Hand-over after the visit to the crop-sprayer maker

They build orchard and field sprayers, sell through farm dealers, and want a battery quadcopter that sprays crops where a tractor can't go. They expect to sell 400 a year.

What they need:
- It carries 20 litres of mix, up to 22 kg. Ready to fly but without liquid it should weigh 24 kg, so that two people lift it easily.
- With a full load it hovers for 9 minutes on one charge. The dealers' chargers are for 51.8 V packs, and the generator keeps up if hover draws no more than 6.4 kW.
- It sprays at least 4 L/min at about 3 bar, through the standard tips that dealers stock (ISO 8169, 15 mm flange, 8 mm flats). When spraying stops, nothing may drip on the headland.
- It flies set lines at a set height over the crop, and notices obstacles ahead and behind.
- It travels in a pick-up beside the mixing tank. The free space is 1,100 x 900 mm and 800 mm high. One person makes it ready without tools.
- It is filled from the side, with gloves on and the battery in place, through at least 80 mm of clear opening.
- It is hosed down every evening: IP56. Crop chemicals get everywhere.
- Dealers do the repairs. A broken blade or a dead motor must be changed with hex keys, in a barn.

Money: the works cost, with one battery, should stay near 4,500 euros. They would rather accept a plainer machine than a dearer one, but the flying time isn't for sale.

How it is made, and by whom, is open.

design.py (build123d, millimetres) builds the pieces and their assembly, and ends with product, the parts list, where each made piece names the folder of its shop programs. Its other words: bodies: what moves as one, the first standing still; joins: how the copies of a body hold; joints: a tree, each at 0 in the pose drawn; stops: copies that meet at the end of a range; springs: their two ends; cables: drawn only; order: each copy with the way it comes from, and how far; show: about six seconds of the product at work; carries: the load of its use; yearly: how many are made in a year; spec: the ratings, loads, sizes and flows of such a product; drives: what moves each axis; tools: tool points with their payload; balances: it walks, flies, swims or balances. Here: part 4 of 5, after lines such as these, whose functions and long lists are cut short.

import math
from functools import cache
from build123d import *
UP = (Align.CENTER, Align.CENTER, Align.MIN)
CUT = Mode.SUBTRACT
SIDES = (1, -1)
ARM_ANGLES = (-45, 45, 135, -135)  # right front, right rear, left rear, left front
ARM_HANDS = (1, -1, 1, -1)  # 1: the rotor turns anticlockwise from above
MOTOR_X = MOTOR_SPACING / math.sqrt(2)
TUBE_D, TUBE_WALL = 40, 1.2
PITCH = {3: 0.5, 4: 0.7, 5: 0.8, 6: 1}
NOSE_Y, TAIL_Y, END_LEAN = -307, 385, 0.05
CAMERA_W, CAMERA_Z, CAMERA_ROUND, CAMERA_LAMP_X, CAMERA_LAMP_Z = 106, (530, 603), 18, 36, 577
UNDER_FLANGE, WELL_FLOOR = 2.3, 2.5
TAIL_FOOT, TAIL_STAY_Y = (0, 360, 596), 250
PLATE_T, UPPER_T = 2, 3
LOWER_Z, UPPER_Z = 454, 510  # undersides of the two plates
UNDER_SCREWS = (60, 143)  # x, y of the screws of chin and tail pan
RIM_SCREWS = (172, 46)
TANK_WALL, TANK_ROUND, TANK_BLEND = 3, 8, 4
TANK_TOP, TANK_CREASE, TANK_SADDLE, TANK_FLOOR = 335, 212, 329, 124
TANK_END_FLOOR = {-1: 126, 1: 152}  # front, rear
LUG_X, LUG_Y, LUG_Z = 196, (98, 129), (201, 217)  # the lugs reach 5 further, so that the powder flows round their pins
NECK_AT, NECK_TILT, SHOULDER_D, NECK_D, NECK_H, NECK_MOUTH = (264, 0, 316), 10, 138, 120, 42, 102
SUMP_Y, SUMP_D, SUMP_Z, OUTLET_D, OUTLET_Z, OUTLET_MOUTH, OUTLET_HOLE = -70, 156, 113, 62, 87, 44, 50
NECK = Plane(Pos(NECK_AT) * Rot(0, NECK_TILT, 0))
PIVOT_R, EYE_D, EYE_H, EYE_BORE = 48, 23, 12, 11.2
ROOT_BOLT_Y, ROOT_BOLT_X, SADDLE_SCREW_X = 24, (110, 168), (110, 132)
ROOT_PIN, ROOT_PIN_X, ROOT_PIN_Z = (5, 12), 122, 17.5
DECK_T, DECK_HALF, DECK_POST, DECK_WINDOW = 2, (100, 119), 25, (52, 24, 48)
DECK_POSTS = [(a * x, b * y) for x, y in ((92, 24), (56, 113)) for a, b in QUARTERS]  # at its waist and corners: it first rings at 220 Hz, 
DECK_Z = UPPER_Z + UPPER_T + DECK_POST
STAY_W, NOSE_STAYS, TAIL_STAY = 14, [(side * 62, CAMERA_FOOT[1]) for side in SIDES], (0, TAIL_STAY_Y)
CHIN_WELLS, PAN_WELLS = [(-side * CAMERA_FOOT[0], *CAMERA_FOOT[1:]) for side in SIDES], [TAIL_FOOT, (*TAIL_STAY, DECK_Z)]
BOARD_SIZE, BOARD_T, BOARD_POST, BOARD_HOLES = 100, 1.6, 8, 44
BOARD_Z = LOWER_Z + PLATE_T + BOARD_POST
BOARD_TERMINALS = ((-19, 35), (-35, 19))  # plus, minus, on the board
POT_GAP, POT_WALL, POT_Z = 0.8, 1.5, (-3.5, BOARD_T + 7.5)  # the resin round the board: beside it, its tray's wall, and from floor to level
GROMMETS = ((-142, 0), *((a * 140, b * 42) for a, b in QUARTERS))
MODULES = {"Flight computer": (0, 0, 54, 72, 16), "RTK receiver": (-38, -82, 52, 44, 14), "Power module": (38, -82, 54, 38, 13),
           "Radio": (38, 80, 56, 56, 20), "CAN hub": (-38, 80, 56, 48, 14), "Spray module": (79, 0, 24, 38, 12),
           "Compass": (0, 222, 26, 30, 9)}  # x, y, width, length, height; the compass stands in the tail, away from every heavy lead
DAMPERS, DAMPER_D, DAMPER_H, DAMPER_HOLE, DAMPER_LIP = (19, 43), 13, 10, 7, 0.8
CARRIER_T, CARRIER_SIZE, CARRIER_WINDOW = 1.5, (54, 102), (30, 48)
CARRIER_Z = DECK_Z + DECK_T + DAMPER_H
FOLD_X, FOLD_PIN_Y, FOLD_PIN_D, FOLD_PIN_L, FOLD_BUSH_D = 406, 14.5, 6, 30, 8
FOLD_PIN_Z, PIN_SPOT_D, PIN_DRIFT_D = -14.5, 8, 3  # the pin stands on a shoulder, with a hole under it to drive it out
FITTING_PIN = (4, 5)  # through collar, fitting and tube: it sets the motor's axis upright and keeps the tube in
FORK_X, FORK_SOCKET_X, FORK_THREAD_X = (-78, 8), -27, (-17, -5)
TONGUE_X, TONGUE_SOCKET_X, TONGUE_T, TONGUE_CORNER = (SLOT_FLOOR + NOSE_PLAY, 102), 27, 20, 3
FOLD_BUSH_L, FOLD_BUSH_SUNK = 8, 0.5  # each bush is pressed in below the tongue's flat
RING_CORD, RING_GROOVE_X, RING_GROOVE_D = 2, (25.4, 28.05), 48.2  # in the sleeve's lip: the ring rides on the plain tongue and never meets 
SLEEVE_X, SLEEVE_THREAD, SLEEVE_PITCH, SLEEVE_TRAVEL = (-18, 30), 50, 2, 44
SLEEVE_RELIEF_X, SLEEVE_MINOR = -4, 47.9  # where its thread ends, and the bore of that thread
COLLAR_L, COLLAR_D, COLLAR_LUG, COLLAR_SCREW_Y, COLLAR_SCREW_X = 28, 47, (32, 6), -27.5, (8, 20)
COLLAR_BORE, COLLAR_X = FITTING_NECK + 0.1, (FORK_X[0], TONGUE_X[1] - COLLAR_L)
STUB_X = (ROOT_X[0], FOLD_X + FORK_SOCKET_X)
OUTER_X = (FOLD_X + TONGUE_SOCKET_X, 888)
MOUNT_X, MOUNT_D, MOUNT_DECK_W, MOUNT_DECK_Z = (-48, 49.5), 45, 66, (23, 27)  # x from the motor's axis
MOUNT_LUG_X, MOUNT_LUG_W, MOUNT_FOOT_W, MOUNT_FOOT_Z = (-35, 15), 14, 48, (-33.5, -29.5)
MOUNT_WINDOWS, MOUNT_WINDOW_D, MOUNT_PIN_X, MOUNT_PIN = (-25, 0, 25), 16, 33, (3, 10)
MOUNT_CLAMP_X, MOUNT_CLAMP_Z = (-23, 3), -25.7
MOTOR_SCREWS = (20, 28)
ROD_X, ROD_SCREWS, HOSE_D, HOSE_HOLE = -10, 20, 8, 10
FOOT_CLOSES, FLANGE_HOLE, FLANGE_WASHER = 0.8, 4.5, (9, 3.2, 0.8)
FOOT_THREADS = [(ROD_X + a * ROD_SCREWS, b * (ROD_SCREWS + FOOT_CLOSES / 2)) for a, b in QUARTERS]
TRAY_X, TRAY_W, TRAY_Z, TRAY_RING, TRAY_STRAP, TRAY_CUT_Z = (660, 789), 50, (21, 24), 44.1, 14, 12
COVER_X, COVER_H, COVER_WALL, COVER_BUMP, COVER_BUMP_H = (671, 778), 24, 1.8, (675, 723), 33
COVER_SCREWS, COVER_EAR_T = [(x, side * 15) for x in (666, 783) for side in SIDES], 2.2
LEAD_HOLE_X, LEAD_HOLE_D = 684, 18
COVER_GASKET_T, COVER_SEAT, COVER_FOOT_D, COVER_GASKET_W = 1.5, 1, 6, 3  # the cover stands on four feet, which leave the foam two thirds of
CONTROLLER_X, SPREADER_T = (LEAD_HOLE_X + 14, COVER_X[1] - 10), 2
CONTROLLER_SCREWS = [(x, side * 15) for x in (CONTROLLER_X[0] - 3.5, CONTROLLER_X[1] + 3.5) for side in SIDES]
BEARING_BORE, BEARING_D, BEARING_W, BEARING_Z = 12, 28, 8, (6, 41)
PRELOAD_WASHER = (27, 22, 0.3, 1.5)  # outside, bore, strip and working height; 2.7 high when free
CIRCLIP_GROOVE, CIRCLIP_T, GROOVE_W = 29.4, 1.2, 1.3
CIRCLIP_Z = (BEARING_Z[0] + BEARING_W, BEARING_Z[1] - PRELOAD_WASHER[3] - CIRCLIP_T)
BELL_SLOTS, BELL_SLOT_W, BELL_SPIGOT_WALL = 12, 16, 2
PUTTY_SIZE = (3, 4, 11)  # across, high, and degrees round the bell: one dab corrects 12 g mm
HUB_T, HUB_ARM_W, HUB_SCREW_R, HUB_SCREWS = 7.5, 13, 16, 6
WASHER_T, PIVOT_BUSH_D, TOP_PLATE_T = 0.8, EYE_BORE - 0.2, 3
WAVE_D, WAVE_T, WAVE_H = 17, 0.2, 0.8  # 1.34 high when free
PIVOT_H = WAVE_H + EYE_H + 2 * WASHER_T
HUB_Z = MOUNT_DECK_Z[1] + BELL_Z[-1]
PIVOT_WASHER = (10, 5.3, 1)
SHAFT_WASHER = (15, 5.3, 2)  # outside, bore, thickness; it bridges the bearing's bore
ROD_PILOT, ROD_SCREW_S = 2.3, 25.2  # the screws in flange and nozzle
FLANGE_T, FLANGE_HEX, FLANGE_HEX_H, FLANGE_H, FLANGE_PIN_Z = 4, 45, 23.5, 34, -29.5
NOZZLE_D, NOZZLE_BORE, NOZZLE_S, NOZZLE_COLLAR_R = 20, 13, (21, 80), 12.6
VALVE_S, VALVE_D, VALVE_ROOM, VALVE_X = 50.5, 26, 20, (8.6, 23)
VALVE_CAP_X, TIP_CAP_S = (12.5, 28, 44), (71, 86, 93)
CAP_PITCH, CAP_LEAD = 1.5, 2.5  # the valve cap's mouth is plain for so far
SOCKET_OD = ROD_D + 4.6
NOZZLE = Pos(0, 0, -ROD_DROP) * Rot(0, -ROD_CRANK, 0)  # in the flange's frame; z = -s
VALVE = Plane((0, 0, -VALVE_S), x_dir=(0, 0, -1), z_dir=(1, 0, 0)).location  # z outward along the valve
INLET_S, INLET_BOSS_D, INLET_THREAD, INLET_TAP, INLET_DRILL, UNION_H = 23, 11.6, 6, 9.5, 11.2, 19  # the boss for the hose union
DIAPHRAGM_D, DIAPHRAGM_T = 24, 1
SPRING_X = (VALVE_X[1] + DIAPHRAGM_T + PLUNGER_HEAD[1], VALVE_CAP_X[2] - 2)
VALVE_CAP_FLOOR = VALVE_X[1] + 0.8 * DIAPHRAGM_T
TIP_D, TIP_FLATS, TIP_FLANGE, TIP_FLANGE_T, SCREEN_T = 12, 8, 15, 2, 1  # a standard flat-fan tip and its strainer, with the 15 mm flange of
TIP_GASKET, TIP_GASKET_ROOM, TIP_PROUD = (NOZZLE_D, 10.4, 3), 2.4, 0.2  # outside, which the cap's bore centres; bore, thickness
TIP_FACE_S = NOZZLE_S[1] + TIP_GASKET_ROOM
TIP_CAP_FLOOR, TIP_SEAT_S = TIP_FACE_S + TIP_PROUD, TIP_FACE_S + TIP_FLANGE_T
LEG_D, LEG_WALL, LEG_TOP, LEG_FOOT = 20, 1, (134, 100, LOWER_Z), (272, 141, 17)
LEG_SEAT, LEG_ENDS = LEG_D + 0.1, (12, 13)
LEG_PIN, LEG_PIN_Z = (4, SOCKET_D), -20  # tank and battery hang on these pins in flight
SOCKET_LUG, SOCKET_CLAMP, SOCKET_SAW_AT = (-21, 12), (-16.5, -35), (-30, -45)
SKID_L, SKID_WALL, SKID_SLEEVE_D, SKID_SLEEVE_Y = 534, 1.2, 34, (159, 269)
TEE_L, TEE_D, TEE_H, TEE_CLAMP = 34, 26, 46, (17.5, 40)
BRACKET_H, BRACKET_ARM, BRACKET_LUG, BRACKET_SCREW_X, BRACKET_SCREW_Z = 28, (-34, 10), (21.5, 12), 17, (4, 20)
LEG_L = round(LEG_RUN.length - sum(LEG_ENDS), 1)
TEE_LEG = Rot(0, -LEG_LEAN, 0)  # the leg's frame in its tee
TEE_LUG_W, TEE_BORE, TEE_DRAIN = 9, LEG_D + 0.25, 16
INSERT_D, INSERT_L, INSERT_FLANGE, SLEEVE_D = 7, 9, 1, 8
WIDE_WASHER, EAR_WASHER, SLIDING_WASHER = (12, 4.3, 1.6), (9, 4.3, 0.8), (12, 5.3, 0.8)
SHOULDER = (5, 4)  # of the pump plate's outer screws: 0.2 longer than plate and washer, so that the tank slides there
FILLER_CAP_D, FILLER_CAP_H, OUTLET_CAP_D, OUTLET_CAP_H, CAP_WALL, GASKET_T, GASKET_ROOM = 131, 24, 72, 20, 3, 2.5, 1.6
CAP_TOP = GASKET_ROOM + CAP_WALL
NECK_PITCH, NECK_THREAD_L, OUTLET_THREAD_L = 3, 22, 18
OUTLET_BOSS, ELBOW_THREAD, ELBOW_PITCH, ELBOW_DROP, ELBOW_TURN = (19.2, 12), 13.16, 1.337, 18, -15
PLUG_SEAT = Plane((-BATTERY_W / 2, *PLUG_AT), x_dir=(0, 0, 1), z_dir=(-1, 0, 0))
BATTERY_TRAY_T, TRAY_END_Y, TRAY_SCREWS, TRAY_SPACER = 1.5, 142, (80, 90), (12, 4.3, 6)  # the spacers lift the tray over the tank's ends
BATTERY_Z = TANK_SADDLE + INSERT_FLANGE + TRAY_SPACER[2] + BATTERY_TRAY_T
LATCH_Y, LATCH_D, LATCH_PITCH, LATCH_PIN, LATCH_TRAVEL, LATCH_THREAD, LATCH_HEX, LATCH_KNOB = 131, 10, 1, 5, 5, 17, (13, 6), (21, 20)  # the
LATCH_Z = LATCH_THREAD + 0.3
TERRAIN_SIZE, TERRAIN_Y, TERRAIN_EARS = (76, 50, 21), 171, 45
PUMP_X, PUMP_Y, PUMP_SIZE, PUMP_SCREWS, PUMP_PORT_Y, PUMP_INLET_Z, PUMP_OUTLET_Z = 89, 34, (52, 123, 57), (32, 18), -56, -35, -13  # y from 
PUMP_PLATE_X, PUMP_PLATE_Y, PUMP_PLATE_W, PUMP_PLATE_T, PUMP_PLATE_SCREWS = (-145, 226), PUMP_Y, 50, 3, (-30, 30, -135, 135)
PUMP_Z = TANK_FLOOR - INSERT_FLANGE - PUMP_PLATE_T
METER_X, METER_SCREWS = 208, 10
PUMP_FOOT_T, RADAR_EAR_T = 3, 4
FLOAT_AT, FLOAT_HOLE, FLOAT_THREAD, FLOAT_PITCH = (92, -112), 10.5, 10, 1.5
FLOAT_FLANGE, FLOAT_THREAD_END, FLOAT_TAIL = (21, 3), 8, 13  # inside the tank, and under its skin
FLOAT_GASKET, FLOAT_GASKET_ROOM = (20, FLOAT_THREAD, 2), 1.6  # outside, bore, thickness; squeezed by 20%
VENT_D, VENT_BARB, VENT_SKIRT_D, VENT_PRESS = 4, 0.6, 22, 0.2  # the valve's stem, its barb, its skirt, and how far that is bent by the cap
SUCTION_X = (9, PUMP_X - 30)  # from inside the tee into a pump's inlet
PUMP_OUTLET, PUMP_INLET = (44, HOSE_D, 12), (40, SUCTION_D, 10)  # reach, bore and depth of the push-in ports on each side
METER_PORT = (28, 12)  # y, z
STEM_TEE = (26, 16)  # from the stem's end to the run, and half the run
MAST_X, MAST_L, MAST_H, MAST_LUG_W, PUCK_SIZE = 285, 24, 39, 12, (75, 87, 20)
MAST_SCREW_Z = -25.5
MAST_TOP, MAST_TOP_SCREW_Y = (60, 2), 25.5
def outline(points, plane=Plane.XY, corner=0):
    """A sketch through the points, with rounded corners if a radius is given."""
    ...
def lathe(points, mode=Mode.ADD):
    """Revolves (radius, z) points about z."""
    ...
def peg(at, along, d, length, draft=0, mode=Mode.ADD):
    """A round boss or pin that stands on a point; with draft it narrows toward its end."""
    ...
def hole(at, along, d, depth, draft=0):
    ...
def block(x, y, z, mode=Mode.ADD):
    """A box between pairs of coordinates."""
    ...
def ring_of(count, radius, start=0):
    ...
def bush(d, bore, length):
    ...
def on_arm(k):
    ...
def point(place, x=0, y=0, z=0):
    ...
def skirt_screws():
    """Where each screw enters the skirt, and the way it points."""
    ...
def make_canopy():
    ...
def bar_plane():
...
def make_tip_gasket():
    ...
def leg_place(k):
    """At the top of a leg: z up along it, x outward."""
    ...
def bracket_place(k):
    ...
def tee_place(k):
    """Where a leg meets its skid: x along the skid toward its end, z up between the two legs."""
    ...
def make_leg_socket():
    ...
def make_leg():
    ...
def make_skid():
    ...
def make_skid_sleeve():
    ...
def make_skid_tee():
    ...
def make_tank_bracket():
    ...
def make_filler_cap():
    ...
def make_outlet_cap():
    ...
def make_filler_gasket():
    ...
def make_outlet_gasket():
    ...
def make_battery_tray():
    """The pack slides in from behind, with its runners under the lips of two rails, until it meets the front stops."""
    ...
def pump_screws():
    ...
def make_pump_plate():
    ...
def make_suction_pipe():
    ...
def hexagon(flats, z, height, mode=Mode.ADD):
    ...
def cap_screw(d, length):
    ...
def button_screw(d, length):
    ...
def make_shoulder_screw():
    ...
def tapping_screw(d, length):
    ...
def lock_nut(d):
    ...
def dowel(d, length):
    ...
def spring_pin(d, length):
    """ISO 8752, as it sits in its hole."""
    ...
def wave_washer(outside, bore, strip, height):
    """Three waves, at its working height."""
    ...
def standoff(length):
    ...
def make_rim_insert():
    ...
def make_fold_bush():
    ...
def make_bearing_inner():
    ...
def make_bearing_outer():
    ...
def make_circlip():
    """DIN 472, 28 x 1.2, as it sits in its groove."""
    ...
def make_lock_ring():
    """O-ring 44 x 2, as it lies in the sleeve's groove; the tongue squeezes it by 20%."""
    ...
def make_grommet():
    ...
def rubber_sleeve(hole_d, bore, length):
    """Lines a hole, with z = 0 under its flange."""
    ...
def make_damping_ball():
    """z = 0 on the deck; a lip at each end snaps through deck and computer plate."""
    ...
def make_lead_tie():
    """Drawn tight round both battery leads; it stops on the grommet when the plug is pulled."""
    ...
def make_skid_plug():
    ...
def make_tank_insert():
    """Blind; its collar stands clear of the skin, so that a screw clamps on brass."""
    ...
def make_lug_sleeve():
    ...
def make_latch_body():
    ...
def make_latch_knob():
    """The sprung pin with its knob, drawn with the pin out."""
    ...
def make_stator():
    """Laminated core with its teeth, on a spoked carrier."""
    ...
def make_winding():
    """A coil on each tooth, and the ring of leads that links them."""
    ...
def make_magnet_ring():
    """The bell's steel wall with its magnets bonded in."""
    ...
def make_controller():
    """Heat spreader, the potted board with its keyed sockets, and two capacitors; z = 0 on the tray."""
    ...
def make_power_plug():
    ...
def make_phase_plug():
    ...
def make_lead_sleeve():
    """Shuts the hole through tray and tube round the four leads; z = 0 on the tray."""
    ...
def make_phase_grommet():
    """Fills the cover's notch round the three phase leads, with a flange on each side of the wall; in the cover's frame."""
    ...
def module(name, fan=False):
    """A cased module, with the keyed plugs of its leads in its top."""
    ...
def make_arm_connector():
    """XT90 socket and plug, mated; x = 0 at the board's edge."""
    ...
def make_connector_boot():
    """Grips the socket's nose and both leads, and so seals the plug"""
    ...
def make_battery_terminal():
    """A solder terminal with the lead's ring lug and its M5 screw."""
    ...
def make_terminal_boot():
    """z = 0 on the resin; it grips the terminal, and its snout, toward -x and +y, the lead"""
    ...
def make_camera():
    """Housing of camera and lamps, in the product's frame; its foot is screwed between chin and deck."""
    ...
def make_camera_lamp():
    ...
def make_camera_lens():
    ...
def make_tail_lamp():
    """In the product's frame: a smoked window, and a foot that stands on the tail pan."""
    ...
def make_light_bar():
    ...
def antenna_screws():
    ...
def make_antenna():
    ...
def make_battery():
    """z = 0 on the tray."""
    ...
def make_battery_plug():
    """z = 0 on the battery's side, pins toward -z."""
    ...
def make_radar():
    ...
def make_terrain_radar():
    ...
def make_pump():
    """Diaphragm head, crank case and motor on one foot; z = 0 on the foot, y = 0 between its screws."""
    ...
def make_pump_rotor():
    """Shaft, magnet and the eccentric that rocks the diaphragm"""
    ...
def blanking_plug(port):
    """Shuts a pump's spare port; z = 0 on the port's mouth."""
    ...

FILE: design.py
def make_hose_union():
    """z = 0 on its sealing ring, the thread toward -z; its nut clamps the hose."""
    with BuildPart() as union:
        peg((0, 0, 0), (0, 0, -1), INLET_THREAD, 8)
        hexagon(12, 0, 4)
        peg((0, 0, 4), (0, 0, 1), 10, 4)
        peg((0, 0, 8), (0, 0, 1), 12, UNION_H - 8)
        hole((0, 0, -8), (0, 0, 1), 3.5, UNION_H + 8)
        hole((0, 0, UNION_H), (0, 0, -1), HOSE_D + 0.8, 10)
    return union.part


def make_flow_meter():
    with BuildPart() as meter:
        Cylinder(16, 24, align=UP)
        peg((0, 0, 24), (0, 0, 1), 14, 14, 8)
        peg((0, -METER_PORT[0], METER_PORT[1]), (0, 1, 0), 19, 2 * METER_PORT[0])
        for side in SIDES:
            hole((0, side * METER_PORT[0], METER_PORT[1]), (0, -side, 0), 12.2, 12)
            hole((0, side * METER_SCREWS, 0), (0, 0, 1), 3, 5.5)
    return meter.part


def push_in_tee(d):
    """The run lies along x, the branch along y."""
    reach, across = 2 * d, d + 6
    with BuildPart() as tee:
        peg((-reach, 0, 0), (1, 0, 0), across, 2 * reach)
        peg((0, 0, 0), (0, 1, 0), across - 0.4, reach)
        for x, y in ((1, 0), (-1, 0), (0, 1)):
            hole((x * reach, y * reach, 0), (-x, -y, 0), d, 1.25 * d)
            hole((x * reach, y * reach, 0), (-x, -y, 0), 0.65 * d - 0.4 * y, reach)
    return tee.part


def make_delivery_tee():
    """Its stem lies along z and plugs into a pump's outlet; the run lies along y."""
    stem, reach = STEM_TEE
    with BuildPart() as tee:
        peg((0, 0, 0), (0, 0, 1), HOSE_D, stem)
        peg((0, -reach, stem), (0, 1, 0), HOSE_D + 6, 2 * reach)
        hole((0, 0, 0), (0, 0, 1), 5.4, stem)
        hole((0, -reach, stem), (0, 1, 0), 6, 2 * reach)
        for side in SIDES:
            hole((0, side * reach, stem), (0, -side, 0), HOSE_D + 0.2, 11)
    return tee.part


def make_outlet_elbow():
    """z = 0 on its seat, the thread toward -z, the hose along x."""
    with BuildPart() as elbow:
        peg((0, 0, 0), (0, 0, -1), ELBOW_THREAD, 8)
        hexagon(17, 0, 6)
        peg((0, 0, 6), (0, 0, 1), 16, ELBOW_DROP + 2)
        peg((-4, 0, ELBOW_DROP), (1, 0, 0), 18, 30)
        hole((0, 0, -8), (0, 0, 1), 8, ELBOW_DROP + 10)
        hole((26, 0, ELBOW_DROP), (-1, 0, 0), 12.2, 18)
        hole((26, 0, ELBOW_DROP), (-1, 0, 0), 7.6, 26)
    return elbow.part


def strainer(flange, d, depth, rows):
    """A mesh basket that hangs by its flange on z = 0; the mesh is drawn as slots."""
    with BuildPart() as basket:
        lathe([(d / 2 - 0.8, GASKET_ROOM), (flange / 2, GASKET_ROOM), (flange / 2, 0), (d / 2, 0), (d / 2, -4), (d / 2 - 2, -depth), (0, -depth), (0, 0.8 - depth), (d / 2 - 2.8, 0.8 - depth), (d / 2 - 0.8, -4)])
        for k in range(rows):
            add(Rot(0, 0, 180 * k / rows) * Pos(0, 0, -depth / 2) * Box(d + 2, d / 9, depth - 14, mode=Mode.PRIVATE), mode=CUT)
    return basket.part


def make_vent_valve():
    """Its skirt lies over the cap's air holes from inside: suction lifts it, and liquid presses it shut. The bill at the end of its stem is shut, and parts only under pressure."""
    r, skirt, seat, back = VENT_D / 2, VENT_SKIRT_D / 2, GASKET_ROOM + VENT_PRESS, GASKET_ROOM - 1.6
    with BuildPart() as valve:
        lathe([(0.8, back), (r + 2, back), (skirt, seat - 0.7), (skirt, seat), (skirt - 1, seat), (r + 2, back + 0.8), (r + 1, GASKET_ROOM), (r, GASKET_ROOM), (r, CAP_TOP),
               (r + VENT_BARB, CAP_TOP), (r + VENT_BARB, CAP_TOP + 0.4), (r - 0.8, CAP_TOP + 2.2), (0, CAP_TOP + 2.2), (0, CAP_TOP + 1.6), (0.8, CAP_TOP)])
    return valve.part


def make_float_switch():
    """z = 0 on the tank's skin. Its flange lies inside the tank, and a spanner holds its tail by two flats while the nut is drawn up."""
    r, (flange, high), seat = FLOAT_THREAD / 2, FLOAT_FLANGE, TANK_WALL + FLOAT_GASKET_ROOM
    with BuildPart() as switch:
        lathe([(0, -FLOAT_TAIL), (r - 1.4, -FLOAT_TAIL), (r - 0.9, 0.5 - FLOAT_TAIL), (r - 0.9, -FLOAT_THREAD_END - 0.9), (r, -FLOAT_THREAD_END), (r, seat), (flange / 2, seat), (flange / 2, seat + high),
               (3.5, seat + high), (3.5, 10), (9, 10), (9, 26), (3.5, 26), (3.5, 34), (5.5, 34), (5.5, 36), (0, 36)])
        for side in SIDES:
            block((side * 3.5, side * r), (-r, r), (-FLOAT_TAIL, -FLOAT_THREAD_END - 1), CUT)
    return switch.part


def make_float_nut():
    with BuildPart() as nut:
        peg((0, 0, 0), (0, 0, 1), FLOAT_FLANGE[0], 1.5)
        hexagon(14, 0, 6)
        hole((0, 0, 0), (0, 0, 1), FLOAT_THREAD, 6)
    return nut.part


def make_nozzle_screen():
    """z = s, as for tip and cap."""
    s = NOZZLE_S[1] - SCREEN_T
    with BuildPart() as screen:
        lathe([(4.4, s + SCREEN_T), (TIP_FLANGE / 2, s + SCREEN_T), (TIP_FLANGE / 2, s), (5, s), (5, s - 20), (0, s - 20), (0, s - 19.4), (4.4, s - 19.4)])
        block((-6, 6), (-1, 1), (s - 17, s - 3), CUT)
    return screen.part


def make_spray_tip():
    """Its slot lies along its flats, and so along x: the spray spreads across the line of flight."""
    s, end = TIP_FACE_S, TIP_CAP_S[2] + 4
    with BuildPart() as tip:
        extrude(tip_section(0, TIP_SEAT_S), amount=end - TIP_SEAT_S, dir=(0, 0, 1))
        chamfer(tip.edges().group_by(Axis.Z)[-1], 0.6)
        peg((0, 0, s), (0, 0, 1), TIP_FLANGE, TIP_FLANGE_T)
        lathe([(0, s), (2.6, s), (2.6, end - 6), (0.6, end - 3), (0.6, end), (0, end)], CUT)
        extrude(outline([(0, end - 2), (1, end + 0.5), (-1, end + 0.5)], Plane.YZ), amount=7, both=True, mode=CUT)
    return tip.part


# ======================================================================== Where things stand
ARMS = range(4)
DOWNWARD, OUTWARD = Rot(180, 0, 0), Rot(0, 90, 0)  # a piece's z to -z, and to +x
FROM_LEFT, FROM_RIGHT = Rot(-90, 0, 0), Rot(90, 0, 0)  # a piece's z to +y, and to -y
FOLDS = [on_arm(k) * Pos(FOLD_X, 0, 0) for k in ARMS]
COLLARS = [fold * Pos(x, 0, 0) for fold in FOLDS for x in COLLAR_X]
TRAYS = [on_arm(k) * Pos(0, 0, TRAY_Z[1]) for k in ARMS]
COVERS = [tray * Pos(0, 0, COVER_SEAT) for tray in TRAYS]
MOUNTS = [on_arm(k) * Pos(MOTOR_X, 0, 0) for k in ARMS]
MOTORS = [mount * Pos(0, 0, MOUNT_DECK_Z[1]) for mount in MOUNTS]
HUBS = [mount * Pos(0, 0, HUB_Z) for mount in MOUNTS]
PIVOTS = [[hub * Rot(0, 0, 120 * j) * Pos(PIVOT_R, 0, HUB_T) for j in range(3)] for hub in HUBS]
ALL_PIVOTS = sum(PIVOTS, [])
FLANGES = [mount * Pos(ROD_X, 0, MOUNT_FOOT_Z[0]) * Rot(0, 0, 45 * hand) for mount, hand in zip(MOUNTS, ARM_HANDS)]
FLANGE_EARS = [mount * Pos(x, y, MOUNT_FOOT_Z[0] - FLANGE_T) * DOWNWARD for mount in MOUNTS for x, y in FOOT_THREADS]
NOZZLES = [flange * NOZZLE for flange in FLANGES]
VALVES = [nozzle * VALVE for nozzle in NOZZLES]
BOARD = Pos(0, 0, BOARD_Z) * Rot(0, 0, 45)
BOARD_POSTS = ring_of(4, BOARD_HOLES * math.sqrt(2))
CONNECTORS = [Rot(0, 0, angle) * Pos(BOARD_SIZE / 2, 0, BOARD_Z + BOARD_T) for angle in ARM_ANGLES]
LATCH = Pos(0, LATCH_Y, BATTERY_Z + LATCH_Z)
MAST = on_arm(3) * Pos(MAST_X, 0, 0)
FILLER = NECK.offset(NECK_H).location
OUTLET = Pos(0, SUMP_Y, OUTLET_Z) * DOWNWARD
SQUEEZED = Pos(0, 0, (GASKET_ROOM - GASKET_T) / 2)  # a gasket at its free thickness, midway between rim and cap
ELBOW = OUTLET * Pos(0, 0, CAP_TOP + OUTLET_BOSS[1]) * Rot(0, 0, -ELBOW_TURN)
FLOAT = Pos(*FLOAT_AT, TANK_FLOOR)
PUMPS = [Pos(side * PUMP_X, PUMP_Y, PUMP_Z) for side in SIDES]
SUCTION = Pos(0, PUMP_Y + PUMP_PORT_Y, PUMP_Z + PUMP_INLET_Z)
DELIVERY = [pump * Pos(side * (PUMP_OUTLET[2] - PUMP_OUTLET[0]), PUMP_PORT_Y, PUMP_OUTLET_Z) * Rot(0, -side * 90, 0) for pump, side in zip(PUMPS, SIDES)]
METER = Pos(METER_X, PUMP_Y, PUMP_Z + PUMP_PLATE_T)
TERRAIN = Pos(0, TERRAIN_Y, TANK_END_FLOOR[1] - INSERT_FLANGE) * DOWNWARD
PLUG = PLUG_SEAT.location
INSERTS = tank_inserts()
PLATE_SEATS = [insert * Pos(0, 0, INSERT_FLANGE + PUMP_PLATE_T) for insert in INSERTS["pump plate"]]
RADAR_SEATS = [insert * Pos(0, 0, INSERT_FLANGE + RADAR_EAR_T) for insert in INSERTS["radar"] + INSERTS["terrain"]]


def on_deck(name):
    return Pos(*MODULES[name][:2], CARRIER_Z + CARRIER_T if name == "Flight computer" else DECK_Z + DECK_T)


def blades_of(hand):
    return [pivot * Pos(0, 0, WAVE_H + WASHER_T + EYE_H / 2) for k in ARMS if ARM_HANDS[k] == hand for pivot in PIVOTS[k]]


def spare_ports(port, z):
    return [pump * Pos(side * port[0], PUMP_PORT_Y, z) * Rot(0, side * 90, 0) for pump, side in zip(PUMPS, SIDES)]


def copies(piece, places):
    return [place * piece for place in places]


if __name__ == "__main__":
    assembly = Compound(children=[
        Pos(0, 0, LOWER_Z) * make_lower_plate(),  # Lower plate-1
        Pos(0, 0, UPPER_Z) * make_upper_plate(),  # Upper plate-1
        Pos(0, 0, LOWER_Z + PLATE_T) * make_frame_rim(),  # Frame rim-1
        *copies(make_rim_insert(), [Pos(0, 0, LOWER_Z + PLATE_T) * Plane(at, z_dir=-Vector(along)).location for at, along in rim_inserts()]),  # Rim insert
        *copies(tapping_screw(3.5, 13), [Pos(x, y, LOWER_Z) * DOWNWARD for x, y in in_quarters(*RIM_SCREWS)]),  # Rim screw
        *copies(make_grommet(), [Pos(x, y, LOWER_Z + PLATE_T) for x, y in GROMMETS]),  # Grommet
        Pos(*GROMMETS[0], LOWER_Z + PLATE_T + 2) * make_lead_tie(),  # Lead tie-1
        *copies(make_root_saddle(), [on_arm(k) for k in ARMS]),  # Root saddle
        *copies(make_root_cap(), [on_arm(k) * DOWNWARD for k in ARMS]),  # Root cap
        *copies(button_screw(4, 10), [Pos(x, y, LOWER_Z) * DOWNWARD for x, y in on_arms(SADDLE_SCREW_X, (ROOT_BOLT_Y, -ROOT_BOLT_Y))]),  # Saddle screw
        *copies(cap_screw(4, 40), [Pos(x, y, UPPER_Z + UPPER_T) for x, y in on_arms(ROOT_BOLT_X, (ROOT_BOLT_Y, -ROOT_BOLT_Y))]),  # Root bolt
        *copies(dowel(*ROOT_PIN), [on_arm(k) * half * Pos(ROOT_PIN_X, 0, ROOT_PIN_Z) for k in ARMS for half in (DOWNWARD, Location())]),  # Root pin
        BOARD * make_distribution_board(),  # Distribution board-1
        BOARD * make_potting_tray(),  # Potting tray-1
        BOARD * make_potting(),  # Potting-1
        *copies(standoff(BOARD_POST), [BOARD * Pos(x, y, -BOARD_POST) for x, y in in_quarters(BOARD_HOLES, BOARD_HOLES)]),  # Board post
        *copies(button_screw(3, 5), [Pos(x, y) * end for end in (Pos(0, 0, LOWER_Z) * DOWNWARD, Pos(0, 0, BOARD_Z + BOARD_T)) for x, y in BOARD_POSTS]),  # Board screw
        *copies(make_arm_connector(), CONNECTORS),  # Arm connector
        *copies(make_connector_boot(), CONNECTORS),  # Connector boot
        *copies(make_battery_terminal(), [BOARD * Pos(x, y, BOARD_T) for x, y in BOARD_TERMINALS]),  # Battery terminal
        *copies(make_terminal_boot(), [BOARD * Pos(x, y, POT_Z[1]) for x, y in BOARD_TERMINALS]),  # Terminal boot
        Pos(0, 0, DECK_Z) * make_deck(),  # Deck-1
        *copies(standoff(DECK_POST), [Pos(x, y, UPPER_Z + UPPER_T) for x, y in DECK_POSTS]),  # Deck post
        *copies(button_screw(3, 8), [Pos(x, y) * end for end in (Pos(0, 0, UPPER_Z) * DOWNWARD, Pos(0, 0, DECK_Z + DECK_T)) for x, y in DECK_POSTS]),  # Deck screw
        *copies(make_damping_ball(), [Pos(x, y, DECK_Z + DECK_T) for x, y in in_quarters(*DAMPERS)]),  # Damping ball
        Pos(0, 0, CARRIER_Z) * make_computer_plate(),  # Computer plate-1
        on_deck("Flight computer") * module("Flight computer"),  # Flight computer-1
        on_deck("RTK receiver") * module("RTK receiver"),  # RTK receiver-1
        on_deck("Power module") * module("Power module"),  # Power module-1
        on_deck("Radio") * module("Radio", fan=True),  # Radio-1
        on_deck("CAN hub") * module("CAN hub"),  # CAN hub-1
        on_deck("Spray module") * module("Spray module"),  # Spray module-1
        on_deck("Compass") * module("Compass"),  # Compass-1
        Location() * make_canopy(),  # Canopy-1
        Location() * make_roof_panel(),  # Roof panel-1
        bar_plane().location * make_light_bar(),  # Light bar-1
        *copies(button_screw(3, 6), [Plane(Vector(at) - Vector(along) * 0.05, z_dir=-Vector(along)).location for at, along in skirt_screws()]),  # Skirt screw
        Location() * make_chin(),  # Chin-1
        Location() * make_tail_pan(),  # Tail pan-1
        *copies(tapping_screw(3.5, 16), [Pos(x, y, LOWER_Z - UNDER_FLANGE) * DOWNWARD for x, y in in_quarters(*UNDER_SCREWS)]),  # Shell screw
        Location() * make_camera(),  # Camera-1
        *copies(make_camera_lamp(), [Pos(side * CAMERA_LAMP_X, NOSE_Y + 4, CAMERA_LAMP_Z) * FROM_RIGHT for side in SIDES]),  # Camera lamp
        Pos(0, NOSE_Y + 4, CAMERA_LAMP_Z) * FROM_RIGHT * make_camera_lens(),  # Camera lens-1
        Location() * make_tail_lamp(),  # Tail lamp-1
        *copies(cap_screw(3, 8), [Pos(x, y, z - WELL_FLOOR) * DOWNWARD for x, y, z in (*CHIN_WELLS, TAIL_FOOT)]),  # Well screw
        *copies(button_screw(3, 6), [Pos(x, y, DECK_Z + DECK_T) for x, y in NOSE_STAYS]),  # Camera screw
        Pos(*TAIL_STAY, DECK_Z - WELL_FLOOR) * DOWNWARD * cap_screw(3, 10),  # Stay screw-1
        Pos(*TAIL_STAY, DECK_Z + DECK_T) * lock_nut(3),  # Stay nut-1
        MAST * make_antenna_mast(),  # Antenna mast-1
        MAST * Pos(0, -MAST_LUG_W / 2, MAST_SCREW_Z) * FROM_RIGHT * cap_screw(3, 12),  # Mast screw-1
        Pos(point(MAST, z=MAST_H)) * make_antenna(),  # Antenna-1
        *copies(button_screw(3, 8), [MAST * Pos(0, side * MAST_TOP_SCREW_Y, MAST_H - MAST_TOP[1]) * DOWNWARD for side in SIDES]),  # Antenna screw

        *copies(make_stub(), [on_arm(k) for k in ARMS]),  # Stub
        *copies(rubber_sleeve(TUBE_D - 2 * TUBE_WALL, 34.5, 6), [on_arm(k) * Pos(STUB_X[0], 0, 0) * OUTWARD for k in ARMS]),  # Stub sleeve
        *copies(make_fold_fork(), FOLDS),  # Fold fork
        *copies(dowel(FOLD_PIN_D, FOLD_PIN_L), [fold * Pos(0, FOLD_PIN_Y, FOLD_PIN_Z) for fold in FOLDS]),  # Fold pin
        *copies(make_fold_tongue(), FOLDS),  # Fold tongue
        *copies(make_fold_bush(), [fold * Pos(0, FOLD_PIN_Y, z) for fold in FOLDS for z in (TONGUE_T / 2 - FOLD_BUSH_SUNK - FOLD_BUSH_L, FOLD_BUSH_SUNK - TONGUE_T / 2)]),  # Fold bush
        *copies(make_lock_ring(), [fold * Pos(sum(RING_GROOVE_X) / 2, 0, 0) * OUTWARD for fold in FOLDS]),  # Lock ring
        *copies(make_lock_sleeve(), FOLDS),  # Lock sleeve
        *copies(make_clamp_collar(), COLLARS),  # Clamp collar
        *copies(cap_screw(4, 12), [collar * Pos(x, COLLAR_SCREW_Y, COLLAR_LUG[1]) for collar in COLLARS for x in COLLAR_SCREW_X]),  # Collar screw
        *copies(spring_pin(*FITTING_PIN), [collar * Pos(COLLAR_L / 2, COLLAR_D / 2, 0) * FROM_RIGHT for collar in COLLARS]),  # Fitting pin
        *copies(make_outer_tube(), [on_arm(k) for k in ARMS]),  # Outer tube
        *copies(make_controller_tray(), [on_arm(k) for k in ARMS]),  # Controller tray
        *copies(make_controller(), TRAYS),  # Motor controller

        *copies(button_screw(3, 5), [tray * Pos(x, y, SPREADER_T) for tray in TRAYS for x, y in CONTROLLER_SCREWS]),  # Controller screw
        *copies(make_power_plug(), TRAYS),  # Power plug
        *copies(make_phase_plug(), TRAYS),  # Phase plug
        *copies(make_lead_sleeve(), [tray * Pos(LEAD_HOLE_X, 0, 0) for tray in TRAYS]),  # Lead sleeve
        *copies(make_cover_gasket(), [tray * Pos(sum(COVER_X) / 2, 0, (COVER_SEAT - COVER_GASKET_T) / 2) for tray in TRAYS]),  # Cover gasket
        *copies(make_phase_grommet(), COVERS),  # Phase grommet
        *copies(make_controller_cover(), COVERS),  # Controller cover
        *copies(button_screw(3, 8), [cover * Pos(x, y, COVER_EAR_T) for cover in COVERS for x, y in COVER_SCREWS]),  # Cover screw
        *copies(make_motor_mount(), MOUNTS),  # Motor mount
        *copies(spring_pin(*MOUNT_PIN), [motor * Pos(MOUNT_PIN_X, 0, -MOUNT_PIN[1]) for motor in MOTORS]),  # Mount pin
        *copies(cap_screw(4, 14), [mount * Pos(x, -MOUNT_LUG_W / 2, MOUNT_CLAMP_Z) * FROM_RIGHT for mount in MOUNTS for x in MOUNT_CLAMP_X]),  # Mount screw
        *copies(make_lamp_board(), [on_arm(k) * Pos(OUTER_X[1], 0, 0) * OUTWARD for k in ARMS]),  # Lamp board
        *copies(make_lamp_lens(), [mount * Pos(MOUNT_X[1], 0, 0) * OUTWARD for mount in MOUNTS]),  # Lamp lens

        *copies(make_motor_base(), MOTORS),  # Motor base
        *copies(cap_screw(4, 10), [mount * Pos(x, y, MOUNT_DECK_Z[0]) * DOWNWARD for mount in MOUNTS for x, y in in_quarters(*MOTOR_SCREWS)]),  # Motor screw
        *copies(make_stator(), MOTORS),  # Stator
        *copies(make_winding(), MOTORS),  # Winding
        *copies(make_circlip(), [motor * Pos(0, 0, z) for motor in MOTORS for z in CIRCLIP_Z]),  # Circlip
        *copies(wave_washer(*PRELOAD_WASHER), [motor * Pos(0, 0, CIRCLIP_Z[1] + CIRCLIP_T) * Rot(0, 0, 30) for motor in MOTORS]),  # Preload washer
        *copies(make_bearing_outer(), [motor * Pos(0, 0, z) for motor in MOTORS for z in BEARING_Z]),  # Bearing outer ring
        *copies(make_bearing_inner(), [motor * Pos(0, 0, z) for motor in MOTORS for z in BEARING_Z]),  # Bearing inner ring
        *copies(make_bearing_spacer(), [motor * Pos(0, 0, BEARING_Z[0] + BEARING_W) for motor in MOTORS]),  # Bearing spacer
        *copies(make_motor_bell(), MOTORS),  # Motor bell
        *copies(make_magnet_ring(), MOTORS),  # Magnet ring
        *copies(make_balancing_putty(), [motor * Rot(0, 0, 180 / BELL_SLOTS - PUTTY_SIZE[2] / 2) for motor in MOTORS]),  # Balancing putty
        *copies(make_motor_shaft(), MOTORS),  # Motor shaft
        *copies(bush(18, BEARING_BORE, 1), [motor * Pos(0, 0, BEARING_Z[1] + BEARING_W) for motor in MOTORS]),  # Shim ring
        *copies(bush(*SHAFT_WASHER), [motor * Pos(0, 0, BEARING_Z[0] - SHAFT_WASHER[2]) for motor in MOTORS]),  # Shaft washer
        *copies(button_screw(5, 12), [motor * Pos(0, 0, BEARING_Z[0] - SHAFT_WASHER[2]) * DOWNWARD for motor in MOTORS]),  # Shaft screw
        *copies(make_rotor_hub(), HUBS),  # Rotor hub
        *copies(cap_screw(3, 14), [hub * Pos(x, y, HUB_T) for hub in HUBS for x, y in ring_of(HUB_SCREWS, HUB_SCREW_R)]),  # Hub screw
        *copies(make_pivot_bush(), ALL_PIVOTS),  # Pivot bush
        *copies(wave_washer(WAVE_D, EYE_BORE, WAVE_T, WAVE_H), ALL_PIVOTS),  # Wave washer
        *copies(make_friction_washer(), [pivot * Pos(0, 0, z) for pivot in ALL_PIVOTS for z in (WAVE_H, PIVOT_H - WASHER_T)]),  # Friction washer
        *copies(make_blade_ccw(), blades_of(1)),  # Blade CCW
        *copies(make_blade_cw(), blades_of(-1)),  # Blade CW
        *copies(make_top_plate(), [hub * Pos(0, 0, HUB_T + PIVOT_H) for hub in HUBS]),  # Top plate
        *copies(bush(*PIVOT_WASHER), [pivot * Pos(0, 0, PIVOT_H + TOP_PLATE_T) for pivot in ALL_PIVOTS]),  # Pivot washer
        *copies(cap_screw(5, 25), [pivot * Pos(0, 0, PIVOT_H + TOP_PLATE_T + PIVOT_WASHER[2]) for pivot in ALL_PIVOTS]),  # Pivot bolt

        *copies(rubber_sleeve(HOSE_HOLE, HOSE_D, 15), FLANGES),  # Hose sleeve
        *copies(make_rod_flange(), FLANGES),  # Rod flange
        *copies(bush(*FLANGE_WASHER), FLANGE_EARS),  # Flange washer
        *copies(cap_screw(3, 10), [ear * Pos(0, 0, FLANGE_WASHER[2]) for ear in FLANGE_EARS]),  # Flange screw
        *copies(make_drop_rod(), FLANGES),  # Drop rod
        *copies(make_rod_liner(), FLANGES),  # Rod liner
        *copies(make_elbow_sleeve(), FLANGES),  # Elbow sleeve
        *copies(tapping_screw(2.9, 6.5), [flange * Rot(0, 0, turn) * Pos(SOCKET_OD / 2 - 0.1, 0, FLANGE_PIN_Z) * OUTWARD for flange in FLANGES for turn in (0, 180)]),  # Rod screw
        *copies(make_nozzle_body(), NOZZLES),  # Nozzle body
        *copies(tapping_screw(2.9, 6.5), [nozzle * Rot(0, 0, turn) * Pos(NOZZLE_COLLAR_R, 0, -ROD_SCREW_S) * OUTWARD for nozzle in NOZZLES for turn in (0, 180)]),  # Nozzle screw
        *copies(make_hose_union(), [nozzle * Pos(0, 0, -INLET_S) * Rot(0, 0, 30) for nozzle in NOZZLES]),  # Hose union
        *copies(make_diaphragm(), [valve * Pos(0, 0, VALVE_X[1]) for valve in VALVES]),  # Diaphragm
        *copies(make_valve_plunger(), [valve * Pos(0, 0, VALVE_X[1] + DIAPHRAGM_T) for valve in VALVES]),  # Valve plunger
        *copies(make_valve_spring(), [valve * Pos(0, 0, SPRING_X[0]) for valve in VALVES]),  # Valve spring
        *copies(make_valve_cap(), VALVES),  # Valve cap
        *copies(make_nozzle_screen(), [nozzle * DOWNWARD for nozzle in NOZZLES]),  # Nozzle screen
        *copies(make_tip_gasket(), [nozzle * DOWNWARD * Pos(0, 0, TIP_FACE_S - (TIP_GASKET_ROOM + TIP_GASKET[2]) / 2) for nozzle in NOZZLES]),  # Tip gasket
        *copies(make_spray_tip(), [nozzle * DOWNWARD for nozzle in NOZZLES]),  # Spray tip
        *copies(make_tip_cap(), [nozzle * DOWNWARD for nozzle in NOZZLES]),  # Tip cap

        *copies(make_leg_socket(), [leg_place(k) for k in ARMS]),  # Leg socket
        *copies(button_screw(4, 10), [Pos(x, y, LOWER_Z + PLATE_T) for k in ARMS for x, y in socket_screws(k)]),  # Socket screw
        *copies(cap_screw(3, 12), [leg_place(k) * Pos(SOCKET_CLAMP[0], SOCKET_LUG[1] / 2, SOCKET_CLAMP[1]) * FROM_LEFT for k in ARMS]),  # Socket clamp screw
        *copies(make_leg(), [leg_place(k) * Pos(0, 0, -LEG_ENDS[0] - LEG_L) for k in ARMS]),  # Leg
        *copies(spring_pin(*LEG_PIN), [leg_place(k) * Pos(0, -LEG_PIN[1] / 2, LEG_PIN_Z) * FROM_LEFT * Rot(0, 0, 90) for k in ARMS]),  # Leg pin
        *copies(make_tank_bracket(), [bracket_place(k) for k in ARMS]),  # Tank bracket
        *copies(cap_screw(3, 12), [bracket_place(k) * Pos(BRACKET_SCREW_X, BRACKET_LUG[1] / 2, z) * FROM_LEFT for k in ARMS for z in BRACKET_SCREW_Z]),  # Bracket screw
        *copies(make_skid_tee(), [tee_place(k) for k in ARMS]),  # Skid tee
        *copies(cap_screw(3, 14), [tee_place(k) * TEE_LEG * Pos(-TEE_CLAMP[0], TEE_LUG_W / 2, TEE_CLAMP[1]) * FROM_LEFT for k in ARMS]),  # Tee screw
        *copies(lock_nut(3), [tee_place(k) * TEE_LEG * Pos(-TEE_CLAMP[0], -TEE_LUG_W / 2, TEE_CLAMP[1]) * FROM_RIGHT * Rot(0, 0, 30) for k in ARMS]),  # Tee nut
        *copies(make_skid(), [Pos(side * LEG_FOOT[0], -SKID_L / 2, LEG_FOOT[2]) * FROM_LEFT for side in SIDES]),  # Skid
        *copies(make_skid_sleeve(), [tee_place(k) * Pos(SKID_SLEEVE_Y[0] - LEG_FOOT[1], 0, 0) * OUTWARD for k in ARMS]),  # Skid sleeve
        *copies(make_skid_plug(), [tee_place(k) * Pos(SKID_L / 2 - LEG_FOOT[1], 0, 0) * OUTWARD for k in ARMS]),  # Skid plug

        Location() * make_tank(),  # Tank-1
        *copies(make_tank_insert(), sum(INSERTS.values(), [])),  # Tank insert
        *copies(make_lug_sleeve(), [Pos(x, y, LUG_Z[0]) for x, y in lug_bolts()]),  # Lug sleeve
        *copies(cap_screw(5, 30), [Pos(x, y, LUG_Z[0] - 1) * DOWNWARD for x, y in lug_bolts()]),  # Tank bolt
        FILLER * make_filler_neck(),  # Filler neck-1
        FILLER * strainer(NECK_MOUTH + 6, NECK_MOUTH - 2, 60, 4),  # Filler strainer-1
        FILLER * SQUEEZED * make_filler_gasket(),  # Filler gasket-1
        FILLER * make_filler_cap(),  # Filler cap-1
        FILLER * make_vent_valve(),  # Vent valve-1
        OUTLET * make_outlet_neck(),  # Outlet neck-1
        OUTLET * strainer(OUTLET_MOUTH + 6, OUTLET_MOUTH + 0.08, 40, 3),  # Outlet strainer-1
        OUTLET * SQUEEZED * make_outlet_gasket(),  # Outlet gasket-1
        OUTLET * make_outlet_cap(),  # Outlet cap-1
        ELBOW * make_outlet_elbow(),  # Outlet elbow-1
        FLOAT * make_float_switch(),  # Float switch-1
        FLOAT * Pos(0, 0, TANK_WALL + (FLOAT_GASKET_ROOM - FLOAT_GASKET[2]) / 2) * bush(*FLOAT_GASKET),  # Float gasket-1
        FLOAT * DOWNWARD * make_float_nut(),  # Float nut-1
        Pos(0, PUMP_PLATE_Y, PUMP_Z) * make_pump_plate(),  # Pump plate-1
        *copies(bush(*WIDE_WASHER), PLATE_SEATS[:2]),  # Pump plate washer
        *copies(cap_screw(4, 12), [seat * Pos(0, 0, WIDE_WASHER[2]) for seat in PLATE_SEATS[:2]]),  # Pump plate screw
        *copies(bush(*SLIDING_WASHER), PLATE_SEATS[2:]),  # Sliding washer
        *copies(make_shoulder_screw(), [seat * Pos(0, 0, SHOULDER[1] - PUMP_PLATE_T) for seat in PLATE_SEATS[2:]]),  # Shoulder screw
        *copies(make_pump(), PUMPS),  # Pump
        *copies(make_pump_rotor(), PUMPS),  # Pump rotor
        *copies(cap_screw(3, 6), [Pos(x, PUMP_Y + y, PUMP_Z - PUMP_FOOT_T) * DOWNWARD for x, y in pump_screws()]),  # Pump screw
        SUCTION * push_in_tee(12),  # Suction tee-1
        *copies(make_suction_pipe(), [SUCTION * Rot(0, side * 90, 0) * Pos(0, 0, SUCTION_X[0]) for side in SIDES]),  # Suction pipe
        *copies(make_delivery_tee(), DELIVERY),  # Delivery tee
        *copies(blanking_plug(PUMP_OUTLET), spare_ports(PUMP_OUTLET, PUMP_OUTLET_Z)),  # Outlet plug
        *copies(blanking_plug(PUMP_INLET), spare_ports(PUMP_INLET, PUMP_INLET_Z)),  # Inlet plug
        METER * make_flow_meter(),  # Flow meter-1
        *copies(cap_screw(3, 8), [METER * Pos(0, side * METER_SCREWS, -PUMP_PLATE_T) * DOWNWARD for side in SIDES]),  # Meter screw
        *copies(make_radar(), [radar_place(end) for end in SIDES]),  # Radar
        TERRAIN * make_terrain_radar(),  # Terrain radar-1
        *copies(bush(*EAR_WASHER), RADAR_SEATS),  # Radar washer
        *copies(cap_screw(4, 12), [seat * Pos(0, 0, EAR_WASHER[2]) for seat in RADAR_SEATS]),  # Radar screw
        Pos(0, 0, BATTERY_Z - BATTERY_TRAY_T) * make_battery_tray(),  # Battery tray-1
        *copies(bush(*TRAY_SPACER), [insert * Pos(0, 0, INSERT_FLANGE) for insert in INSERTS["tray"]]),  # Tray spacer
        *copies(bush(*WIDE_WASHER), [Pos(x, y, BATTERY_Z) for x, y in in_quarters(*TRAY_SCREWS)]),  # Tray washer
        *copies(button_screw(4, 16), [Pos(x, y, BATTERY_Z + WIDE_WASHER[2]) for x, y in in_quarters(*TRAY_SCREWS)]),  # Tray screw
        Pos(0, 0, BATTERY_Z) * make_battery(),  # Battery-1
        LATCH * make_latch_body(),  # Battery latch-1
        LATCH * make_latch_knob(),  # Battery knob-1
        PLUG * make_battery_plug(),  # Battery plug-1
    ])


# ======================================================================== Product
GREEN, NOZZLE_GREEN, MILKY, BLACK, ANODISED = "#a2d23e plastic", "#7cc460 plastic", "#dcdcdc plastic", "#1c1c1c plastic", "#161616 anodised"
AL_7075, AL_6061, NYLON, ACETAL = "aluminium 7075-T6", "aluminium 6061-T6", "PA6-GF30", "acetal (POM)"


def thread(male, d, pitch, start, end):
    return {"male": male, "d": d, "pitch": pitch, "from": start, "to": end}


def tapped(d, at, depth):
    """A metric hole whose mouth lies at a point, along z."""
    return thread(False, d, PITCH[d], at, (at[0], at[1], at[2] + depth))


def cap_thread(male, d, pitch, start, end):
    return [thread(male, d, pitch, (0, 0, start), (0, 0, end))]


def made(material, finish, **more):
    return {"material": material, "finish": finish, **more}


def unit(name, material, finish, grams, **more):
    return {"bought": name, "material": material, "finish": finish, "grams": grams, **more}


def screws(name, *uses):
    return {use: {"bought": name, "material": "stainless steel 304", "finish": "blackened steel"} for use in uses}


MADE = {
    "Canopy": made("PC-ABS", GREEN), "Chin": made("PC-ABS", GREEN), "Tail pan": made("PC-ABS", GREEN), "Frame rim": made("PC-ABS", BLACK),
    "Roof panel": made("PC-ABS", "#2c2e2e plastic"),
    "Lower plate": made(AL_7075, ANODISED), "Upper plate": made(AL_7075, ANODISED), "Deck": made(AL_6061, ANODISED),
    "Root saddle": made(AL_6061, ANODISED), "Root cap": made(AL_6061, ANODISED), "Antenna mast": made(AL_6061, ANODISED),
    "Distribution board": made("FR4", "green"), "Lamp board": made("FR4", "white"), "Computer plate": made(AL_6061, ANODISED), "Potting tray": made("PC-ABS", BLACK),
    "Stub": made(AL_7075, ANODISED), "Outer tube": made(AL_7075, ANODISED), "Clamp collar": made(AL_6061, ANODISED),
    "Fold fork": made(AL_7075, ANODISED, threads=[thread(True, SLEEVE_THREAD, SLEEVE_PITCH, (FORK_THREAD_X[1], 0, 0), (FORK_THREAD_X[0], 0, 0))]),
    "Fold tongue": made(AL_7075, ANODISED),
    # hard anodised and greased, so that it runs on fork and tongue without galling
    "Lock sleeve": made(AL_6061, ANODISED, threads=[thread(False, SLEEVE_THREAD, SLEEVE_PITCH, (SLEEVE_X[0], 0, 0), (SLEEVE_RELIEF_X, 0, 0))]),
    "Controller tray": made(AL_6061, ANODISED), "Controller cover": made("PC-ABS", BLACK), "Cover gasket": made("foam", "black foam"), "Motor mount": made(AL_6061, ANODISED),
    "Lamp lens": made("PC", "clear"),
    "Motor base": made(AL_6061, ANODISED), "Motor bell": made(AL_6061, ANODISED), "Motor shaft": made("stainless steel 420", "stainless steel"),
    "Bearing spacer": made(AL_6061, "aluminium"),
    "Rotor hub": made(AL_7075, ANODISED), "Top plate": made(AL_7075, ANODISED), "Pivot bush": made("stainless steel 303", "stainless steel"),
    "Friction washer": made("PET", BLACK), "Blade CCW": made("PBT-GF30", "#262626 plastic"), "Blade CW": made("PBT-GF30", "#262626 plastic"),
    "Rod flange": made(NYLON, BLACK), "Drop rod": made(AL_6061, ANODISED), "Rod liner": made("PA6", BLACK),
    "Nozzle body": made(NYLON, BLACK, threads=[tapped(INLET_THREAD, (0, 0, -INLET_S), -INLET_TAP),
                                               thread(True, VALVE_D, CAP_PITCH, point(VALVE, z=VALVE_X[1]), point(VALVE, z=VALVE_CAP_X[0] + CAP_LEAD))]),
    "Valve cap": made(ACETAL, NOZZLE_GREEN, threads=cap_thread(False, VALVE_D, CAP_PITCH, VALVE_CAP_X[0] + CAP_LEAD, VALVE_CAP_FLOOR)),
    "Tip cap": made(ACETAL, NOZZLE_GREEN), "Tip gasket": made("rubber FKM", "black rubber"),
    "Diaphragm": made("rubber FKM", "black rubber"), "Valve plunger": made(ACETAL, "white plastic"), "Valve spring": made("stainless steel 304", "stainless steel"),
    "Leg socket": made(AL_6061, ANODISED), "Leg": made(AL_7075, ANODISED), "Skid": made(AL_6061, ANODISED), "Tank bracket": made(AL_6061, ANODISED),
    "Skid tee": made(NYLON, BLACK), "Skid sleeve": made("foam", "#9ccb3b foam"),
    "Tank": made("HDPE", MILKY),
    "Filler neck": made("HDPE", MILKY, threads=cap_thread(True, NECK_D, NECK_PITCH, 0, -NECK_THREAD_L)),
    "Outlet neck": made("HDPE", MILKY, threads=cap_thread(True, OUTLET_D, NECK_PITCH, 0, -OUTLET_THREAD_L)),
    "Filler cap": made("PP", BLACK, threads=cap_thread(False, NECK_D, NECK_PITCH, CAP_TOP - FILLER_CAP_H, GASKET_ROOM)),
    "Outlet cap": made("PP", BLACK, threads=[*cap_thread(False, OUTLET_D, NECK_PITCH, CAP_TOP - OUTLET_CAP_H, GASKET_ROOM),
                                             *cap_thread(False, ELBOW_THREAD, ELBOW_PITCH, CAP_TOP + OUTLET_BOSS[1], GASKET_ROOM)]),
    "Filler gasket": made("foam", "white foam"), "Outlet gasket": made("foam", "white foam"),  # closed-cell polyethylene, which a hand squeezes by 36%
    "Pump plate": made(AL_6061, ANODISED), "Suction pipe": made("PA6", BLACK), "Battery tray": made("aluminium 5052-H32", "aluminium"),
}
MOTOR = "frameless outrunner motor 106 x 18, 36 slots, 42 poles, 95 rpm/V, 52 V 2050 W, 5200 W peak, potted IP67"
PUMP = "diaphragm pump with brushless motor and controller, 52 V 60 W, 3.5 bar, IP67"
PLUNGER = "index plunger M10x1, pin 5, travel 5, with rest position"
CAMERA = "flight camera 12 V with two 4 W lamps, IP67"
BOUGHT = {
    **screws("ISO4762 M3x6", "Pump screw"), **screws("ISO4762 M3x8", "Well screw", "Meter screw"), **screws("ISO4762 M3x10", "Stay screw", "Flange screw"),
    **screws("ISO4762 M3x12", "Mast screw", "Socket clamp screw", "Bracket screw"),
    **screws("ISO4762 M3x14", "Hub screw", "Tee screw"),
    **screws("ISO4762 M4x10", "Motor screw"), **screws("ISO4762 M4x12", "Collar screw", "Radar screw", "Pump plate screw"),
    **screws("ISO4762 M4x14", "Mount screw"), **screws("ISO4762 M4x40", "Root bolt"),
    **screws("ISO4762 M5x25", "Pivot bolt"), **screws("ISO4762 M5x30", "Tank bolt"),
    **screws("ISO7380 M3x5", "Board screw", "Controller screw"), **screws("ISO7380 M3x6", "Skirt screw", "Camera screw"),
    **screws("ISO7380 M3x8", "Deck screw", "Antenna screw", "Cover screw"),
    **screws("ISO7380 M4x16", "Tray screw"), **screws("ISO7380 M4x10", "Saddle screw", "Socket screw"), **screws("ISO7380 M5x12", "Shaft screw"),
    **screws("TAPPING 2.9x6.5", "Rod screw", "Nozzle screw"), **screws("TAPPING 3.5x13", "Rim screw"), **screws("TAPPING 3.5x16", "Shell screw"),
    **screws("ISO10511 M3", "Tee nut", "Stay nut"), **screws("ISO7089 M5", "Pivot washer"), **screws("ISO7089 M4", "Radar washer"),
    **dict.fromkeys(("Pump plate washer", "Tray washer"), unit("thick washer DIN 7349 M4, 12 x 1.6", "stainless steel 304", "steel", 1.2)),
    "Flange washer": unit("large washer ISO7093 M3, 9 x 0.8", "stainless steel 304", "blackened steel", 0.35), "Sliding washer": unit("nylon washer 5.3 x 12 x 0.8", "PA6", BLACK, 0.1),
    "Shoulder screw": unit("shoulder screw 5 x 4, M4 x 7", "stainless steel 304", "steel", 3, threads=cap_thread(True, 4, PITCH[4], -SHOULDER[1], -SHOULDER[1] - 7)),
    "Rim insert": {"bought": "INSERT M3x4"}, "Fold pin": {"bought": "ISO2338 6x30", "material": "stainless steel 316"}, "Root pin": {"bought": "ISO2338 5x12", "material": "stainless steel 316"},
    "Fitting pin": unit("slotted spring pin ISO 8752 4 x 5, heavy duty", "stainless spring steel 301", "steel", 0.3),
    "Preload washer": unit("bearing preload wave washer 22 x 27 x 0.3, for a 28 mm bore, 60 N", "stainless spring steel 301", "steel", 0.5, flexible=True),
    "Mount pin": unit("slotted spring pin ISO 8752 3 x 10, heavy duty", "stainless spring steel 301", "steel", 0.3),
    "Leg pin": unit("slotted spring pin ISO 8752 4 x 26, heavy duty", "stainless spring steel 301", "steel", 1.5),
    "Wave washer": unit("wave spring washer 11 x 17 x 0.2, for an 11 mm shaft, 30 N", "stainless spring steel 301", "steel", 0.2, flexible=True),
    "Bearing outer ring": {"bought": "BEARING 6001"}, "Bearing inner ring": {"bought": "BEARING 6001"}, "Lock ring": {"bought": "ORING 44x2"},
    "Circlip": unit("bore circlip DIN 472 28 x 1.2, groove 29.4 x 1.3", "spring steel", "blackened spring steel", 1.8, flexible=True),
    "Shim ring": unit("shim ring DIN 988 12 x 18 x 1", "stainless steel 304", "steel", 1.1),
    "Shaft washer": unit("thick washer DIN 7349 M5, 15 x 2", "stainless steel 304", "steel", 2.4),
    "Fold bush": unit("wrapped composite bush 6 x 8 x 8", "mild steel strip with sintered bronze and PTFE lining", "tin-plated steel", 1.4),
    "Grommet": unit("rubber grommet for a 25 mm hole, 25 x 19, 2 mm panel", "rubber", "black rubber", 3, flexible=True),
    "Damping ball": unit("silicone damping ball 13 x 10 for 7 mm holes, 0.33 N/mm", "silicone", "blue rubber", 0.7),
    "Skid plug": unit("soft end plug for a 20 x 1.2 tube", "rubber", "black rubber", 3),
    "Hose sleeve": unit("flanged rubber sleeve for a 10 mm hole, bore 8", "rubber EPDM", "black rubber", 0.7),
    "Lead sleeve": unit("slit multi-lead sealing insert for an 18 mm hole: 2 x 5, 3 and 2.4 mm, IP67", "rubber EPDM", "black rubber", 2.2),
    "Phase grommet": unit("slit slide-in grommet for a 17 mm notch: 3 x 4 mm, IP67", "rubber EPDM", "black rubber", 1.6),
    "Stub sleeve": unit("flanged rubber sleeve for a 40 x 1.2 tube, bore 35", "rubber EPDM", "black rubber", 1.8),
    "Elbow sleeve": unit("adhesive-lined heat-shrink sleeve 24/8, 36 long", "rubber EPDM", "black rubber", 2.4),
    "Connector boot": unit("sealing boot for an XT90 pair, IP67", "silicone", "black rubber", 2.6),
    "Terminal boot": unit("sealing boot for an M5 terminal and an 8 mm lead, IP67", "silicone", "black rubber", 2.2),
    "Potting": unit("two-part polyurethane potting resin, Shore A 80, UL 94 V-0", "polyurethane rubber", "grey rubber", 95),
    "Balancing putty": unit("two-part epoxy resin for balancing, filled to a putty", "epoxy resin", "#3060b0 plastic", 0.2),
    "Tray spacer": unit("aluminium spacer 12 x 4.3 x 6", AL_6061, "aluminium", 1.6),
    "Lead tie": unit("cable tie 3.6 x 140, drawn round two leads", "PA6", BLACK, 0.4, flexible=True),
    **{name: unit(f"hexagon standoff M3 x {length}, female-female, 5.5 across flats, brass", "brass", "brass", grams,
                  threads=[tapped(3, (0, 0, 0), min(8, length / 2)), tapped(3, (0, 0, length), -min(8, length / 2))])
       for name, length, grams in (("Board post", BOARD_POST, 1.4), ("Deck post", DECK_POST, 4.6))},
    "Tank insert": unit("blind flanged heat-set insert M4 for polyethylene, knurled", "brass", "brass", 2.7, threads=[tapped(4, (0, 0, INSERT_FLANGE), -INSERT_L)]),
    "Lug sleeve": unit("flanged compression limiter M5, 8 x 16", "stainless steel 316", "steel", 4.5),
    "Battery latch": unit(PLUNGER, "stainless steel 303", "steel", 10, threads=cap_thread(True, LATCH_D, LATCH_PITCH, -1, -LATCH_THREAD)),
    "Battery knob": unit(PLUNGER, "steel pin, with a PA6 knob", BLACK, 10),
    "Stator": unit(MOTOR, "laminated silicon steel", "steel", 302), "Winding": unit(MOTOR, "copper, potted", "copper", 148),
    "Magnet ring": unit(MOTOR, "steel ring with neodymium magnets", "blackened steel", 227),
    "Motor controller": unit("potted brushless motor controller 14S 80 A, 120 A peak, CAN with report of voltage and current, IP67, with a 12 V lamp output limited to 0.3 A and keyed sockets for all leads", "aluminium, epoxy", BLACK, 75),
    "Power plug": unit("XT90 plug, keyed, 45 A, 90 A peak", "nylon, gold-plated brass", "#e0b818 plastic", 8),
    "Phase plug": unit("three-pole motor plug, keyed, overmoulded, 70 A, 120 A peak", "nylon, gold-plated brass", BLACK, 9),
    "Arm connector": unit("XT90PW board socket with its plug, 45 A, 90 A peak", "nylon, gold-plated brass", "#e0b818 plastic", 20),
    "Battery terminal": unit("high-current terminal M5 with 16 solder pins, 240 A, with ring lug and screw", "tinned brass", "tin-plated brass", 16),
    "Flight computer": unit("agricultural flight computer 5 V 3 W with gyroscopes, accelerometers and barometer, IP67", "aluminium", ANODISED, 90),
    "Compass": unit("remote three-axis compass 5 V 0.2 W, CAN, IP67", "PC", BLACK, 12),
    "RTK receiver": unit("RTK satellite receiver 5 V 2 W, IP67", "aluminium", ANODISED, 45),
    "Power module": unit("power management module 14S, 43 W: one converter of 25 W for the computer, one of 18 W for the radio, and two pump outlets, each from an input of its own, IP67", "aluminium", ANODISED, 55),
    "Radio": unit("control and video radio 12 V 8 W with fan, IP67", "aluminium", ANODISED, 90),
    "CAN hub": unit("CAN hub 12 V, 10 ports, each behind its own electronic fuse and bus switch, IP67", "aluminium", ANODISED, 40),
    "Spray module": unit("spray sensor module 12 V 0.5 W, CAN, with a pulse counter for a flow meter and an input for a level switch, IP67", "PC", BLACK, 15),
    "Antenna": unit("multi-band satellite antenna, IP67", "ASA", BLACK, 110, threads=[tapped(3, (x, y, 0), 7.5) for x, y in antenna_screws()]),
    "Light bar": unit("status light bar 12 V 3 W, IP67", "PC", "#c8d840 plastic", 14),

    "Camera": unit(CAMERA, "PC-ABS, aluminium", "#242424 plastic", 160,
                   threads=[*(tapped(3, well, 7.5) for well in CHIN_WELLS), *(tapped(3, (*stay, DECK_Z), -7.5) for stay in NOSE_STAYS)]),
    "Camera lamp": unit(CAMERA, "PC", "white plastic", 2), "Camera lens": unit(CAMERA, "glass", "#101418 plastic", 3),
    "Tail lamp": unit("tail lamp 12 V 2 W, IP67", "PC", "#181818 plastic", 20, threads=[tapped(3, TAIL_FOOT, 7.5)]),
